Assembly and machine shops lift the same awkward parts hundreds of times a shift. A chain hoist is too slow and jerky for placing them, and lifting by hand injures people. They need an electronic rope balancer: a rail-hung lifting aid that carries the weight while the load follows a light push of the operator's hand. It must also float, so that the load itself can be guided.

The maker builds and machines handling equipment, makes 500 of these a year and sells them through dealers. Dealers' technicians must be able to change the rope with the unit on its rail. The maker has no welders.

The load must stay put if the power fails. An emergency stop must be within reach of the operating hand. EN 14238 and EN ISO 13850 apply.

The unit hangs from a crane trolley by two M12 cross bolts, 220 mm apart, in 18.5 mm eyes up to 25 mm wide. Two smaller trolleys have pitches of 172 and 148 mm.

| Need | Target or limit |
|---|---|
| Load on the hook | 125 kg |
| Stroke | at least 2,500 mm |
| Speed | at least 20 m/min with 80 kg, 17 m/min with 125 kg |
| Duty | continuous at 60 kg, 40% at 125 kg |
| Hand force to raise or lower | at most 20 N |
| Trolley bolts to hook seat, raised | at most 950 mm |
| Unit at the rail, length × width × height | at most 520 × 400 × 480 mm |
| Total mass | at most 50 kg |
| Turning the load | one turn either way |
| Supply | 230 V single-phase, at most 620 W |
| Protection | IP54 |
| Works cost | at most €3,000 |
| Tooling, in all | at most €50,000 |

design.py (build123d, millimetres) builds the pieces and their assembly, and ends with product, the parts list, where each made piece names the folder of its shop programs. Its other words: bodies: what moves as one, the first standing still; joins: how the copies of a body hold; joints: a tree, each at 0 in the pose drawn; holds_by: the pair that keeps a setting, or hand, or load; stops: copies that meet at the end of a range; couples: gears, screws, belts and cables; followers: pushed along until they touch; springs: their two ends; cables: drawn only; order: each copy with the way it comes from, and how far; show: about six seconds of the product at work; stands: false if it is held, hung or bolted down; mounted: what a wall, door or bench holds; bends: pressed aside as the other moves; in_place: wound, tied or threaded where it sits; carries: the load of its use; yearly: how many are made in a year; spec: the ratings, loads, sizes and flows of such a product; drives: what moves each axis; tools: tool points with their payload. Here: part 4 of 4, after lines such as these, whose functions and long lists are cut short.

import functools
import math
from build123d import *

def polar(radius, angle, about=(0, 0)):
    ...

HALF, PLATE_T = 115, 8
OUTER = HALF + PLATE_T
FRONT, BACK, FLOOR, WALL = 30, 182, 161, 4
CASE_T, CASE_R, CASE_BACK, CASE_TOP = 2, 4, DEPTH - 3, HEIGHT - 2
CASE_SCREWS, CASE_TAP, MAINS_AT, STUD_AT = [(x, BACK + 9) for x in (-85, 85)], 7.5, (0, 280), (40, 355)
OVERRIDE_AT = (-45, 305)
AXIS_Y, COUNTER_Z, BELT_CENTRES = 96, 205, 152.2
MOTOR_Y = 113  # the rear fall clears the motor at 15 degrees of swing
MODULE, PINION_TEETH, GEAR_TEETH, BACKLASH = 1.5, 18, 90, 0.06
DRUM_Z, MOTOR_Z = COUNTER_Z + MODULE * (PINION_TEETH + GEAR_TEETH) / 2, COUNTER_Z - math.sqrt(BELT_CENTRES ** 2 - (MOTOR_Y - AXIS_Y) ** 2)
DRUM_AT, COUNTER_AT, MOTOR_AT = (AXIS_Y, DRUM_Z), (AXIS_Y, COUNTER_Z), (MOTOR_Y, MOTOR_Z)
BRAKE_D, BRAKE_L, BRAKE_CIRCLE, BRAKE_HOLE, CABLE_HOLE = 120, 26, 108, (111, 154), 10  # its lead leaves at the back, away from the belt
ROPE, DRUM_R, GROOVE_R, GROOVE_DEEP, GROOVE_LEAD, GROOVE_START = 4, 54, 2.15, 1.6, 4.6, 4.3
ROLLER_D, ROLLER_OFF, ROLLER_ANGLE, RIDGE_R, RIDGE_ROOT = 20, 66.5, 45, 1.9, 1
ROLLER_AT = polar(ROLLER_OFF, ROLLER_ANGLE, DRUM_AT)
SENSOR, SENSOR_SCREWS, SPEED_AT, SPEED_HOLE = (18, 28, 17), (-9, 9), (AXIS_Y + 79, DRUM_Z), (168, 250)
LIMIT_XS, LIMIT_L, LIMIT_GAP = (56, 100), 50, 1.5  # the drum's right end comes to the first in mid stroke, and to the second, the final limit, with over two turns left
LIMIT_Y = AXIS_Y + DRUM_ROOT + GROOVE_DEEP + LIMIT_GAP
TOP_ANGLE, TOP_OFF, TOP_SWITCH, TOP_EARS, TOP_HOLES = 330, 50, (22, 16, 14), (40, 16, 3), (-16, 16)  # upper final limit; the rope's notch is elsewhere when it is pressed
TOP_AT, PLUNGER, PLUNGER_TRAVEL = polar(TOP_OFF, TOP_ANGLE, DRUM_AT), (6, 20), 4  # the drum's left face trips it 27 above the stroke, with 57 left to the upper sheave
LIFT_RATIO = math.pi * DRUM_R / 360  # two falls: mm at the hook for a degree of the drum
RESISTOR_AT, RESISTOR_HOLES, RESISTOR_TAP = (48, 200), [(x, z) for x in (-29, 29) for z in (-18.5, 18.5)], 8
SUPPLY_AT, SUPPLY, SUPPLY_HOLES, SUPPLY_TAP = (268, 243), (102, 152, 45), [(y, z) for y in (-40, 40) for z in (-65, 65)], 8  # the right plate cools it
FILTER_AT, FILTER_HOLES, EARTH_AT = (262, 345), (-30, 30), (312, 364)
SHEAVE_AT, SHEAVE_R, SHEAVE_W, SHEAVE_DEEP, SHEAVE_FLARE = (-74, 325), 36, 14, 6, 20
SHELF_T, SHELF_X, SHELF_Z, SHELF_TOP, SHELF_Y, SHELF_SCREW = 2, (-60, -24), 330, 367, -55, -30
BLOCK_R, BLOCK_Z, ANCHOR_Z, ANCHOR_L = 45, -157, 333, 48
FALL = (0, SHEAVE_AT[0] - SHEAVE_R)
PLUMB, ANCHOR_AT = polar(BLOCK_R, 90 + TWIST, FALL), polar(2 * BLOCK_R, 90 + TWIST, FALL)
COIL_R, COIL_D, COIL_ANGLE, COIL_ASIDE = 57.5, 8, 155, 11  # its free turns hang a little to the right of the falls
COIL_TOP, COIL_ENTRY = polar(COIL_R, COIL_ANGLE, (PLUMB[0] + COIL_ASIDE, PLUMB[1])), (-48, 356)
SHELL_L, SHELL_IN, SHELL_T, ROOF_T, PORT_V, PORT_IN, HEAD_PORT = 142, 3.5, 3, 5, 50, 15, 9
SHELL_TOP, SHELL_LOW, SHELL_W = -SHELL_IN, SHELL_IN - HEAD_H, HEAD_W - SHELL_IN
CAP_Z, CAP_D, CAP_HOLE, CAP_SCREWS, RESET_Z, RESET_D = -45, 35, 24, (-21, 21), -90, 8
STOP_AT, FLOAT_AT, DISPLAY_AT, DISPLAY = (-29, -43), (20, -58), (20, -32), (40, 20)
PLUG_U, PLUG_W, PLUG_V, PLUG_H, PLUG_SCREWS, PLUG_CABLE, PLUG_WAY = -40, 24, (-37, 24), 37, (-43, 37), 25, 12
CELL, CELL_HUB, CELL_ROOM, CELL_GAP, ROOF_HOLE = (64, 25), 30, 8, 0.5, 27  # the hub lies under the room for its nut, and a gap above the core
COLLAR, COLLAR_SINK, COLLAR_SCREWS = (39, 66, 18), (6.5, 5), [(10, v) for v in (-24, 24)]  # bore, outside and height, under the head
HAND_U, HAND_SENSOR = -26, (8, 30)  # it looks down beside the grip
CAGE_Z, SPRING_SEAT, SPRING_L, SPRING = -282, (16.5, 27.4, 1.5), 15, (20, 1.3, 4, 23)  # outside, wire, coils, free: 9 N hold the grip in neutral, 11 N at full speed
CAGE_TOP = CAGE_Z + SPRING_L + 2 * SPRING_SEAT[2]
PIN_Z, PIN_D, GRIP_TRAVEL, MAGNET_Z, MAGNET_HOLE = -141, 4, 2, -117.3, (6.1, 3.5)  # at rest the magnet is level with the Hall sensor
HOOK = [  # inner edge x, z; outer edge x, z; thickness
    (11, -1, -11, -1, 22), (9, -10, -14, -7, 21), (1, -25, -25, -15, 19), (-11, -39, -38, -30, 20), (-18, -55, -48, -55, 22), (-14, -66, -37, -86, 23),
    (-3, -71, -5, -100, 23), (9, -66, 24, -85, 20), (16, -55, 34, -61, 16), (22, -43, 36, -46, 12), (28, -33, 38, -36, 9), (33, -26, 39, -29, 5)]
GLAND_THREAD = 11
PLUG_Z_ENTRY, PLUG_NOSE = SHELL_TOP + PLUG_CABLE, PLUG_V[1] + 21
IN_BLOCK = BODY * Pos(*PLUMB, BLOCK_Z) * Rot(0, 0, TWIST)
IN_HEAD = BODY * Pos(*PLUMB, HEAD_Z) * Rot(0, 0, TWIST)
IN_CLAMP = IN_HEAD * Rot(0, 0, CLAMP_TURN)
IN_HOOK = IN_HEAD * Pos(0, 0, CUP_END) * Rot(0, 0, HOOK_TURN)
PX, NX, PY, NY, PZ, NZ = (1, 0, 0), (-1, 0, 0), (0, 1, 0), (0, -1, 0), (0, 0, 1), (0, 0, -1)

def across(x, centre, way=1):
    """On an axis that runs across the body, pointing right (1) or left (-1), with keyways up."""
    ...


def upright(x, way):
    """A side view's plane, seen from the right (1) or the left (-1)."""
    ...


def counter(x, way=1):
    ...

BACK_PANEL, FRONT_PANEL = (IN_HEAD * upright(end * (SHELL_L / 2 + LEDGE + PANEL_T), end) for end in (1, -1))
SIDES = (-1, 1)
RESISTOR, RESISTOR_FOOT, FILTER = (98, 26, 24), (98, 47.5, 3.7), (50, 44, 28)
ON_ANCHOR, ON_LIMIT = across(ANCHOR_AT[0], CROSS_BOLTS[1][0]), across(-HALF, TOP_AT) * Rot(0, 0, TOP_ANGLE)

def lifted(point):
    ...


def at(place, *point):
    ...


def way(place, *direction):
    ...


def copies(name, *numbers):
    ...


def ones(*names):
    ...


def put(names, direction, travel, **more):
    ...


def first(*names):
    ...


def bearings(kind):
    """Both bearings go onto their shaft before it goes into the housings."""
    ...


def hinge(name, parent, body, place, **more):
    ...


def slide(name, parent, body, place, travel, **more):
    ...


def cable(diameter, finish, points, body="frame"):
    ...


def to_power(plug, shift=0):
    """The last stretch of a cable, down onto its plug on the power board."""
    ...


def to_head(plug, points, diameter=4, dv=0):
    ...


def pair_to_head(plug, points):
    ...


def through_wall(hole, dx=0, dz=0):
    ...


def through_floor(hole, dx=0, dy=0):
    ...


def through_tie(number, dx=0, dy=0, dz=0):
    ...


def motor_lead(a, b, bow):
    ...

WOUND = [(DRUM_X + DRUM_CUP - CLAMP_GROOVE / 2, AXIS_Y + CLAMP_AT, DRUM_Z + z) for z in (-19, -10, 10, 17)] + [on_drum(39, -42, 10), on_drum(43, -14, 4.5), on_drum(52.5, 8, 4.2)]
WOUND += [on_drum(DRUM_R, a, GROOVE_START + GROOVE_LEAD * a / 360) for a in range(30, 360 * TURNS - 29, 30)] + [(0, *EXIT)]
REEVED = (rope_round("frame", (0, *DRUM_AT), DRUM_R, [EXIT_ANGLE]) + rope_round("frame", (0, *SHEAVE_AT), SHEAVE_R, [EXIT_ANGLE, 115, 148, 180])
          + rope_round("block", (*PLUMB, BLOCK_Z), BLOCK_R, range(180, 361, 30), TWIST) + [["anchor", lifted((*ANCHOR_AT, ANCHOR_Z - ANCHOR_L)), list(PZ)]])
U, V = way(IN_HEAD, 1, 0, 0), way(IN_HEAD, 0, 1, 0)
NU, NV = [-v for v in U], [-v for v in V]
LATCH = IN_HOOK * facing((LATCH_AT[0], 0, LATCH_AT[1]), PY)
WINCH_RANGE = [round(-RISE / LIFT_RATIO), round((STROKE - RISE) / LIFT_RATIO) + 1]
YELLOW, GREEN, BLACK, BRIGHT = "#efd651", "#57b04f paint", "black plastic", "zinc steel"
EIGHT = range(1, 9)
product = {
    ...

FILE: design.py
    "joins": [
        *[[f"{kind} bearing inner-{k}", f"{part}-1", "press"] for kind, part in (("Drum", "Drum shaft"), ("Counter", "Countershaft"), ("Roller", "Guide roller")) for k in (1, 2)],
        *[[*ones(a, b), "press"] for a, b in (
            ("Sheave bearing outer", "Upper sheave"), ("Block bearing outer", "Lower sheave"), ("Hook pin", "Hook"), ("Gear key", "Drum shaft"), ("Wheel key", "Countershaft"),
            ("Pinion key", "Countershaft"), ("Motor key", "Motor rotor"), ("Swivel bush", "Swivel housing"), ("Grip pin", "Load rod"), ("Earth stud", "Rear case"), ("Socket cap", "Service socket"))],
        *[[c, f"{into}-1", "press"] for name, count, into in (("Grip bush", 2, "Grip"), ("Plate dowel", 4, "Centre body"), ("Power standoff", 3, "Power board"), ("Head standoff", 2, "Head board"))
          for c in copies(name, *range(1, count + 1))],
        ["Head plug-1", "Head socket-1", "press"],  # plugged in and latched
        *[[c, "Centre body-1", "snap"] for c in ones("Black plug", "Hatch plug") + copies("White plug", 1, 2) + copies("Floor grommet", 1, 2) + copies("Wall grommet", 1, 2) + copies("Cable tie", 1, 2)],
        ["Plate grommet-1", "Left plate-1", "snap"],
        *[pair for k, plate in enumerate(ones("Left plate", "Right plate"), 1) for pair in (
            [f"Case seal-{k}", plate, "glue"], [f"Lip seal-{k}", "Centre body-1", "glue"], [f"Frame seal-{k}", f"Head frame-{k}", "glue"])],
        # These are bedded on sealing tape; a frame and its plate come off as one.
        *[[a, b, "glue"] for a, b in (ones("Display", "Control plate"), ones("Service socket", "Head shell"), ones("Face plate", "Head frame"), ("Control plate-1", "Head frame-2"))],
        ["Thermal pad-1", "Heat sink-1", "glue"], ["Grip magnet-1", "Grip-1", "glue"],
    ],

    "joints": [
        hinge("winch", "frame", "drum shaft", across(0, DRUM_AT), range=WINCH_RANGE),
        hinge("countershaft", "frame", "countershaft", across(0, COUNTER_AT)),
        hinge("motor", "frame", "rotor", across(0, MOTOR_AT)),
        # To change the rope, the drum is run on past the lower limit, with the override held, to 81.6. There its notch faces the hatch and its clamp lies below the shaft,
        # with 75 of room for a hand beside its open end; the mains are off while the case is open.
        slide("drum travel", "drum shaft", "drum", across(0, DRUM_AT), [round(a * GROOVE_LEAD / 360, 2) for a in WINCH_RANGE]),
        slide("top limit", "frame", "limit plunger", ON_LIMIT, [-PLUNGER_TRAVEL, 0]),
        hinge("guide roller", "frame", "roller", across(0, ROLLER_AT)),
        hinge("upper sheave", "frame", "upper sheave", across(0, SHEAVE_AT)),
        {"name": "rope swing", "type": "ball", "on": "frame", "moves": "anchor", "at": at(ON_ANCHOR, 0, 0, 0), "axis": list(PX),
         "range": {axis: [-15, 15] for axis in ("tilt", "lean", "turn")}, "holds_by": "load"},
        {"name": "lift", "type": "cord", "on": "frame", "moves": "block", "at": lifted((*FALL, SHEAVE_AT[1])), "axis": list(NZ), "range": [round(a * LIFT_RATIO, 1) for a in WINCH_RANGE]},
        hinge("lower sheave", "block", "lower sheave", IN_BLOCK * upright(0, 1)),
        # No stop: the coiled cable takes up two turns either way. Paid right out and wound tighter it goes oval on the two falls, which need 220 of the 300 left in each turn.
        hinge("head turn", "block", "head", IN_HEAD, range=[-720, 720], holds_by="hand"),
        slide("grip", "head", "grip", IN_HEAD * Pos(0, 0, PIN_Z), [-GRIP_TRAVEL, GRIP_TRAVEL], holds_by="hand"),  # let go, it springs back to neutral
        slide("upper seat", "head", "upper seat", IN_HEAD * Pos(0, 0, CAGE_TOP), [-GRIP_TRAVEL, 0]),
        slide("lower seat", "head", "lower seat", IN_HEAD * Pos(0, 0, CAGE_Z), [0, GRIP_TRAVEL]),
        slide("stop", "head", "stop button", BACK_PANEL * Pos(STOP_AT), [-4, 0]),
        slide("float", "head", "float button", BACK_PANEL * Pos(FLOAT_AT), [-2, 0]),
        hinge("hook swivel", "head", "hook", IN_HOOK),
        hinge("latch", "hook", "latch", LATCH, range=[0, 40]),  # shut by the bought hook's own spring
    ],
    "stops": [*[{"joint": "grip", "at": s * GRIP_TRAVEL, "between": ["Grip-1", "Grip pin-1"]} for s in SIDES], {"joint": "latch", "at": 0, "between": ["Hook latch-1", "Hook-1"]},
              *[{"joint": joint, "at": 0, "between": [f"Spring seat-{k}", f"Spring clip-{k}"]} for k, joint in enumerate(("upper seat", "lower seat"), 1)]],
    "followers": [{"joint": "upper seat", "between": ["Spring seat-1", "Grip-1"], "toward": 1}, {"joint": "lower seat", "between": ["Spring seat-2", "Grip clip-1"], "toward": -1}],
    "couples": [
        {"follows": "countershaft", "drive": "winch", "ratio": -GEAR_TEETH / PINION_TEETH, "between": ["Pinion-1", "Drum gear-1"]},
        {"follows": "motor", "drive": "countershaft", "between": ["Motor pulley-1", "Belt wheel-1"], "belt": "Belt-1"},
        {"follows": "drum travel", "drive": "winch", "ratio": GROOVE_LEAD / 360, "between": ["Drum-1", "Guide roller-1"]},
        {"follows": "lift", "drive": "winch", "ratio": LIFT_RATIO, "drum": "Drum-1"},
    ],
    # 125 kg asks 35 N m of the drum; the peak is the bridge's limit of 26 A, at low speed; the brake holds 110 N m there.
    "drives": [{"joint": "winch", "by": ["Motor-1", "Motor rotor-1"], "rated": 38, "peak": 64, "speed": 796, "brake": True}],
    "tools": [{"on": "Hook-1", "at": at(IN_HOOK, 0, 0, HOOK[6][1]), "payload_kg": 125}],
    "springs": [
        {"copy": "Grip spring-1", "from": ["lower seat", at(IN_HEAD, 0, 0, CAGE_Z + SPRING_SEAT[2])], "to": ["upper seat", at(IN_HEAD, 0, 0, CAGE_TOP - SPRING_SEAT[2])]},
        {"copy": "Coiled cable-1", "from": ["frame", lifted((*PLUMB, SHELF_Z))], "to": ["head", at(IN_HEAD, 0, 0, PLUG_Z_ENTRY)]},
    ],
    "bends": [["Coiled cable-1", "Block cheek-1"]],  # near the top of the stroke the block centres the coil's upper turns
    # Rails: 230 V, 2.8 A from the festoon cable, through the fused filter to the power supply. Its earth goes to the supply, the right plate and the rear case's stud;
    #   serrated washers carry it on through the anodising to the centre body and the left plate.
    #   48 V, 12.5 A from the supply, through a 20 A fuse and the main relay to reservoir, bridge and chopper. The bridge steps it down: 38 V at 14.3 A for 125 kg.
    #   24 V, 1.5 A from the power board's converter, for the brake and, through a 1 A fuse, for relays, switches and, down the coiled cable, the head.
    #   12 V for the gate drivers, and 5 V for logic on each board.
    # Motor: four-quadrant bridge, yellow and blue wires; its encoder and thermistor: black cable to the controller.
    # Brake: brake relay and low-side switch, light grey cable. Braking resistor: chopper, two white wires; its thermistor and cut-out: dark grey cable.
    # Stop loop, which feeds both relays and lets the gate drivers run: first contact of the stop button, resistor's cut-out, plunger switch (top), second proximity switch (bottom),
    #   coils, and back through the button's second contact. The controller reads both channels. The override button bridges the two limits, and nothing else.
    # The stroke is taught from where the plunger trips, and checked at the first proximity switch; the tooth sensor shows a broken belt as a difference to the encoder: orange cables.
    # Load cell, hand sensor, float and reset buttons, display and service socket: plugs on the head board, which carries the grip's Hall sensor.
    "cables": [
        cable(ROPE, "steel", WOUND, "drum"),
        {"d": ROPE, "finish": "steel", "through": REEVED},
        cable(8, "black rubber", [(*MAINS_AT, FLOOR - 45), (*MAINS_AT, FLOOR + 40), (4, 278, 290), (24, 272, 335), (60, 268, 347), (HALF - FILTER[2], 268, 347)]),
        cable(5, "brown plastic", [(HALF - FILTER[2], 246, 335), (68, 246, 335), (54, 246, 329), (48, 246, 316), (54, 246, 303), (HALF - SUPPLY[2], 246, 297)]),
        cable(3, "#9bb82e plastic", [(HALF - FILTER[2], 281, 332), (76, 284, 331), (72, 297, 329), (82, 309, 328), (100, 312, 329), (111.5, 312, 339), (HALF - 2.5, EARTH_AT[0], EARTH_AT[1] - 15.5)]),
        cable(3, "#9bb82e plastic", [(HALF - FILTER[2], 281, 358), (66, 284, 360), (30, 294, 356), (-14, 300, 330), (-10, 310, 290), (26, 322, 290), (STUD_AT[0], 327, 318),
                                     (STUD_AT[0], CASE_BACK - CASE_T - 2.5, STUD_AT[1] - 15.5)]),
        *[cable(3, colour, [(HALF - SUPPLY[2], 228 + s, 180), (10, 226 + s, 180), (-50, 223 + s, 186), *to_power("supply", s)]) for colour, s in (("red plastic", -4), (BLACK, 4))],
        cable(3, "white plastic", [(RESISTOR_AT[0] - RESISTOR[0] / 2, BACK + 14, RESISTOR_AT[1]), (-12, 199, 198), (-19, 212, 193), (-26, 232, 190), (-50, 243, 189), *to_power("resistor", -2.5)]),
        cable(3, "white plastic", [(RESISTOR_AT[0] + RESISTOR[0] / 2, BACK + 14, RESISTOR_AT[1]), (108, 196, 205), (111, 197, 218), (102, 200, 230), (66, 208, 230), (20, 226, 206), (-16, 244, 186),
                                   (-52, 250, 188), *to_power("resistor", 2.5)]),
        cable(4, "grey plastic", [(RESISTOR_AT[0] - RESISTOR[0] / 2, BACK + 14, RESISTOR_AT[1] + 8), (-14, 197, 211), (-50, 196, 226), (-70, 196, 262), (-74, 200, 304), (-80, 204, 319), *to_power("heat")]),
        cable(3, "yellow plastic", motor_lead(-2.4, -1.6, -5) + [(-39, 236, 199), (-52, 262, 197), (-72, 270, 194), *to_power("motor", -3)]),
        cable(3, "blue plastic", motor_lead(-2.4, 1.6, 2) + [(-35, 238, 199), (-48, 266, 197), (-70, 276, 194), *to_power("motor", 3)]),
        cable(5, "black rubber", motor_lead(2, 0, 3) + [(-40, 226, 216), (-54, 243, 256), (-58, 246, 316), (-70, 246, 338), *to_power("encoder")]),
        cable(4, "light grey plastic", [(HALF - 2, *BRAKE_HOLE), (102, 111, 152), (80, 104, 137), (55, 94, 125), (6, 76, 139), *through_floor(0), (-14, 74, 178), (-21, 85, 182), (-28, 98, 176),
                                        *through_tie(0), (-42, 138, 177), (-68, 158, 192), *through_wall(0, 0, -2.4), (-75, 204, 200), (-70, 250, 226), (-66, 286, 268), (-70, 289, 304),
                                        (-78, 289, 316), *to_power("brake")]),
        *[cable(3, "orange plastic", [(x, LIMIT_Y + LIMIT_L, DRUM_Z), (x - 3, 209, DRUM_Z + 3), (x - 12, 212, DRUM_Z + 16), (x - 24, 214, 342), (10, 230 + lane, 366), (-52, 252 + lane, 362), *to_power(plug)])
          for x, plug, lane in zip(LIMIT_XS, ("sensors", "bottom"), (0, 14))],
        cable(3, "orange plastic", [(-OUTER - 12, SPEED_AT[0], DRUM_Z - 14), (-OUTER - 12, 171, 259), (-OUTER - 3, *SPEED_HOLE), (4 - HALF, *SPEED_HOLE), (-94, 164, 244), (-78, 158, 224), (-73, 162, 207),
                                    *through_wall(0, 2.2, 1.9), (-72, 204, 208), (-66, 240, 244), (-64, 264, 300), (-70, 268, 334), (-80, 268, 342), *to_power("sensors", 4)]),
        cable(4, "orange plastic", [(7 - HALF, *polar(TOP_OFF + out, TOP_ANGLE, DRUM_AT)) for out in (TOP_SWITCH[1] / 2, 14)]
              + [(-104, 157, 242), (-88, 157, 218), (-80, 163, 205), *through_wall(0, -2.2, 1.9), (-77, 204, 208), (-71, 246, 238), (-61, 284, 278), (-66, 289, 318), (-77, 289, 330), *to_power("top")]),
        cable(4, "grey plastic", [(*OVERRIDE_AT, FLOOR + 14), (*OVERRIDE_AT, FLOOR + 34), (-24, 312, 226), (-30, 308, 266), (-46, 292, 306), (-62, 280, 328), *to_power("override")]),
        cable(COIL_D, BLACK, [(*COIL_TOP, SHELF_Z + 7), (*COIL_TOP, SHELF_Z + GLAND_THREAD), (COIL_TOP[0] - 0.5, -37, 350), (COIL_TOP[0] - 1.5, -27, 357), (COIL_ENTRY[0] + 0.5, -12, 357),
                              *[(COIL_ENTRY[0], y, COIL_ENTRY[1]) for y in (0, FRONT, BACK, BACK + 20, BACK + 27)], (-54, 223, 354), (-72, 229, 348), *to_power("head")]),
        to_head("coil", [(PLUG_U, sum(PLUG_V) / 2, SHELL_TOP), (PLUG_U, sum(PLUG_V) / 2, -22), (-41, -16, -65)], 6),
        to_head("cell", [(0, CELL[0] / 2, -21), (-2, 42, -25), (-10, 47, -38), (-26, 40, -68)], 4),
        to_head("hand", [(HAND_U, 0, SHELL_LOW - COLLAR[2] + HAND_SENSOR[1]), (HAND_U, 0, -102), (-24, 10, -87), (-18, 28, -88)], 3),
        *pair_to_head("reset", [(0, 14 - SHELL_W, RESET_Z), (0, -41, -90), (-1, -36, -95)]),
        to_head("stop", [(40, *STOP_AT), (30, -30, -47), (24, -31, -62), (27, -32, -84)], 4),
        *pair_to_head("float", [(52, *FLOAT_AT), (38, 22, -59), (26, 28, -68), (22, 32, -86)]),
        to_head("display", [(60, *DISPLAY_AT), (47, 17, -35), (42, 10, -56), (44, 18, -84)]),
        to_head("service", [(0, SHELL_T + 18 - SHELL_W, CAP_Z - 2), (2, -33, -49), (11, -25, -55), (21, -19, -63), (34, -19, -73), (43, -20, -87)]),
    ],
    "order": [
        first("Right plate-1"), put(copies("Drum housing", 2) + copies("Counter housing", 2), NX, 40), put(copies("Housing screw", *range(9, 17)), NX, 40),
        put(ones("Drum wave spring", "Counter wave spring", "Roller wave spring"), NX, 40),
        put(ones("Mains filter", "Earth washer"), NX, 120), put("Earth tag-1", NX, 90),
        put(copies("Filter screw", 1, 2) + ["Earth screw-1"], NX, 90),
        {"group": "countershaft", "steps": [first("Countershaft-1"), *bearings("Counter")]}, put("@countershaft", NX, 150),
        {"group": "roller", "steps": [first("Guide roller-1"), *bearings("Roller")]},
        # The rope comes last, plain end first: round the block, over the upper sheave and in through the front wall. It is clamped through the hatch and wound on by the motor.
        {"group": "winch", "steps": [first("Drum shaft-1", "Spline nut-1"), put("Drum-1", NX, 200), put(copies("Spline screw", 1, 2, 3, 4), PX, 130), put("Rope clamp-1", NX, 100),
                                     put(copies("Rope clamp screw", 1, 2), NX, 100), *bearings("Drum"), put("@roller", (0, *polar(1, ROLLER_ANGLE)), 40)]},
        put("@winch", NX, 300),
        {"group": "centre", "steps": [first("Centre body-1"), put(["Black plug-1"] + copies("White plug", 1, 2), NY, 20), put(copies("Floor grommet", 1, 2), NZ, 20), put(copies("Wall grommet", 1, 2), PY, 30),
                                      {"put": copies("Cable tie", 1, 2), "path": [[0, 0, 12], [-160, 0, 0]]}, put(copies("Plate dowel", 1, 2), NX, 20), put(copies("Plate dowel", 3, 4), PX, 20)]},
        put("@centre", NX, 300), put(copies("Plate washer", 5, 6, 7, 8), PX, 20), put(copies("Plate screw", 5, 6, 7, 8), PX, 40),
        {"group": "left wall", "steps": [first("Left plate-1"), put(ones("Drum housing", "Counter housing"), PX, 40), put(copies("Housing screw", *EIGHT), PX, 40), put("Plate grommet-1", NX, 20),
                                         put(ones("Limit switch", "Limit plunger"), PX, 30), put(copies("Limit screw", 1, 2), PX, 30)]},
        put("@left wall", NX, 80), put(copies("Plate washer", 1, 2, 3, 4), NX, 20), put(copies("Plate screw", 1, 2, 3, 4), NX, 40),
        put(copies("Proximity switch", 1, 2) + ones("Hatch plug", "Braking resistor") + ["Coil gland-3"], PY, 180), put(copies("Switch nut", 1, 2) + copies("Resistor screw", 1, 2, 3, 4), PY, 180),
        {"put": ["Power supply-1"], "path": [[-15, 0, 0], [0, 140, 0]]}, put(copies("Supply screw", 1, 2, 3, 4), PX, 30),
        {"group": "power unit", "steps": [first("Heat sink-1"), put(ones("Sink seal", "Thermal pad") + copies("Board spacer", 1, 2, 3, 4), PX, 40),
                                          {"group": "power board", "steps": [first("Power board-1"), put(copies("Power standoff", 1, 2, 3), NX, 10)]}, put("@power board", PX, 40),
                                          put(copies("Board screw", 1, 2, 3, 4), PX, 70), put(copies("Middle screw", 1, 2, 3), NX, 60)]},
        put("@power unit", NX, 90), put(copies("Sink screw", 1, 2, 3, 4), NX, 60),
        put("Gear spacer-1", NX, 50), put("Gear key-1", PZ, 15), put(ones("Pinion key", "Wheel key"), way(counter(0), 1, 0, 0), 15), put("Drum gear-1", NX, 50), put("Pinion-1", NX, 50),
        put(ones("Brake", "Brake disc"), PX, 70), put(copies("Brake screw", 1, 2, 3), PX, 60), put("Belt wheel-1", PX, 60),
        {"group": "motor", "steps": [first("Motor-1", "Motor rotor-1"), put("Pulley spacer-1", PX, 50), put("Motor key-1", PZ, 15), put("Motor plate-1", PX, 50),
                                     put(copies("Motor screw", 1, 2, 3, 4), PX, 50)]},
        put("@motor", NZ, 140), put(copies("Tension washer", 1, 2, 3, 4), PX, 60), put(copies("Tension lock washer", 1, 2, 3, 4), PX, 60),
        {"group": "belt", "steps": [first("Motor pulley-1"), {"put": ["Belt-1"], "path": [[0, MOTOR_Y - AXIS_Y, MOTOR_Z - COUNTER_Z], [40, 0, 0]]}]}, put("@belt", PX, 60),
        put(copies("Tension screw", 1, 2, 3, 4), PX, 60),
        put(copies("End washer", 1, 2) + ["Tooth sensor-1"], NX, 50), put(copies("End screw", 1, 2) + copies("Sensor screw", 1, 2), NX, 50),
        put(copies("End washer", 3, 4), PX, 40), put(copies("End screw", 3, 4), PX, 40),
        put(copies("Case seal", 1, 2), PY, 160), put("Lip seal-1", PZ, 20), put("Lip seal-2", NZ, 20),
        {"group": "case", "steps": [first("Rear case-1"), put("Earth stud-1", PY, 20), put("Earth washer-2", NY, 20), put("Earth tag-2", NY, 20), put("Earth nut-1", NY, 20),
                                    put(ones("Mains gland", "Override button"), NZ, 30), put(ones("Gland nut", "Override nut"), PZ, 30)]},
        put("@case", PY, 180), put(copies("Case screw", 1, 2), PZ, 20), put(copies("Case screw", 3, 4), NZ, 20),
        {"group": "shelf", "steps": [first("Cable shelf-1"), put("Coil gland-2", NZ, 30), put("Gland nut-2", PZ, 30)]},
        put("@shelf", NY, 40), put(["Shelf screw-1", "Coil gland-1"], NY, 100),
        {"group": "sheave", "steps": [first("Upper sheave-1"), put(ones("Sheave bearing outer", "Sheave bearing inner"), PX, 20), put("Sheave circlip-1", PX, 20), put("Sheave bush-1", NX, 20), put("Sheave bush-2", PX, 20)]},
        {"group": "bracket", "steps": [
            first("Left cheek-1"), put(ones("Cross bolt", "Keeper bolt"), NX, 60), put("@sheave", PX, 60), put("Keeper spacer-1", PX, 60), put("Right cheek-1", PX, 40), put(ones("Cross nut", "Keeper nut"), PX, 30),
            put("Anchor bush-1", NZ, 60), put(ones("Rope anchor", "Anchor ball"), NZ, 60), put("Cross bolt-2", PX, 60), put("Cross nut-2", NX, 30)]},
        put("@bracket", PZ, 150), put(copies("Foot bolt", 1, 2, 3, 4), PZ, 60),
        put(copies("Trolley spacer", 1, 2), PZ, 40), put(copies("Trolley washer", 3, 4), PX, 30), put(copies("Trolley bolt", 1, 2), PX, 80), put(copies("Trolley washer", 1, 2), NX, 40),
        put(copies("Trolley nut", 1, 2), NX, 40),
        put("Band-1", NY, 180), put(copies("Band screw", 1, 2), NY, 170),
        {"group": "collar", "steps": [first("Sensor collar-1"), put("Hand sensor-1", NZ, 40)]},
        {"group": "head board", "steps": [first("Head board-1"), put(copies("Head standoff", 1, 2), NZ, 10)]},
        {"group": "swivel", "steps": [first("Swivel housing-1"), put("Swivel bush-1", PZ, 20), put(ones("Swivel bearing upper", "Swivel bearing lower"), NZ, 30), put("Swivel stem-1", NZ, 120)]},
        {"group": "handle", "steps": [
            first("Load rod-1"), {"group": "sleeve", "steps": [first("Grip-1"), put("Grip magnet-1", V, 10), put("Grip bush-1", NZ, 150), put("Grip bush-2", NZ, 70)]},
            put("@sleeve", NZ, 240), put("Spring clip-1", NZ, 70), put("Spring seat-1", NZ, 70), put("Grip spring-1", NZ, 70), put("Spring seat-2", NZ, 70),
            put(["Spring clip-2", "Grip clip-1"], NZ, 70), put("Grip pin-1", NV, 50)]},
        {"group": "controls", "steps": [
            first("Control plate-1"), put(ones("Stop switch", "Stop button"), U, 60), put(ones("Float switch", "Float button"), U, 40), put("Display-1", U, 30), put(ones("Stop nut", "Float nut"), NU, 50)]},
        {"group": "head", "steps": [
            first("Head shell-1"), {"put": ["Service socket-1"], "path": [[6 * v for v in V], [100 * v for v in U]]}, put(copies("Service screw", 1, 2) + ["Socket cap-1"], NV, 20),
            put("Reset button-1", NV, 30), put("@head board", U, 150), put("@collar", NZ, 40), put(copies("Collar screw", 1, 2), NZ, 40),
            {"put": ["Hand nut-1"], "path": [[0, 0, 15], [80 * v for v in NU]]},
            put("Load cell-1", U, 120), put("Load core-1", U, 120), put("@handle", NZ, 160), put("Rod nut-1", PZ, 40), put("Top plate-1", PZ, 20), put(copies("Top screw", 1, 2, 3, 4), PZ, 20),
            put("@swivel", PZ, 30), put(copies("Swivel screw", 1, 2, 3, 4), PZ, 80), put("Head socket-1", PZ, 50), put(copies("Socket screw", 1, 2), PZ, 50),
            {"group": "front frame", "steps": [first("Head frame-1"), put("Frame seal-1", U, 50), put("Face plate-1", NU, 40)]},
            put("@front frame", NU, 50), put(copies("Frame screw", 1, 2, 3, 4), NU, 50),
            {"group": "back frame", "steps": [first("Head frame-2"), put("Frame seal-2", NU, 50), put("@controls", U, 70)]},
            put("@back frame", U, 70), put(copies("Frame screw", 5, 6, 7, 8), U, 50)]},
        {"group": "block", "steps": [
            first("Lower sheave-1"), put(ones("Block bearing outer", "Block bearing inner"), U, 20), put("Sheave circlip-2", U, 20), put("Block axle-1", NU, 30), put("Axle ring-1", U, 20), put("Block cheek-1", NU, 20),
            put("Block bolt-1", NU, 50), put("Block spacer-1", U, 50), put("Block cheek-2", U, 30), put("Block nut-1", U, 30)]},
        put("@block", NZ, 100), put("@head", NZ, 60), put("Stem bolt-1", NU, 60), put("Stem nut-1", U, 30), put("Head plug-1", PZ, 30),
        {"put": ["Coiled cable-1"], "in_place": "wound"},  # screwed round both falls, turn by turn, with its plug already on
        {"group": "hook", "steps": [first("Hook cup-1"), put(ones("Hook bearing lower", "Hook bearing upper"), PZ, 40), put(ones("Hook", "Hook latch"), NZ, 40), put("Hook washer-1", PZ, 30), put("Hook nut-1", PZ, 30),
                                    put("Hook pin-1", way(IN_CLAMP, 0, 1, 0), 40), put("Tool clamp-1", PZ, 30), put("Cup screw-1", way(IN_CLAMP, 0, 1, 0), 20)]},
        put("@hook", NZ, 40), put(copies("Pinch washer", 1, 2), way(IN_CLAMP, 0, -1, 0), 20), put(copies("Pinch bolt", 1, 2), way(IN_CLAMP, 0, -1, 0), 50),
        put(copies("Short pillar", 1, 2, 3, 4), NX, 50), put(copies("Long pillar", 1, 2, 3, 4, 5), PX, 60),
        put("Left cover-1", NX, 60), put("Right cover-1", PX, 80), put(copies("Cover screw", 1, 2, 3, 4), NX, 30), put(copies("Cover screw", 5, 6, 7, 8, 9), PX, 30),
    ],
    "show": [
        {"move": {"grip": -1.5}, "seconds": 0.2},
        {"move": {"winch": 3000, "upper sheave": 3000 * DRUM_R / SHEAVE_R, "lower sheave": 1500 * DRUM_R / BLOCK_R}, "seconds": 3.8},
        {"move": {"grip": 0, "head turn": 90, "hook swivel": -180, "latch": 30}, "seconds": 0.9},
        {"move": {"grip": 1.5, "latch": 0}, "seconds": 0.3},
        {"move": {"winch": 0, "upper sheave": 0, "lower sheave": 0, "head turn": 0}, "seconds": 3.8},
        {"move": {"grip": 0, "hook swivel": 0}, "seconds": 0.5},
    ],
    "carries": [{"on": ["Hook-1"], "newtons": 1226}],
    "stands": False,
    "mounted": copies("Trolley spacer", 1, 2),  # in the eyes of the crane's trolley
    # The IP number is that of the rear compartment; the head has a gap round the grip's neck, facing down, since a wiper would drag on the grip
    "spec": {"size": [350, 470, None], "grams": 45000, "volts": 230, "watts": 620, "ip": 54},
}
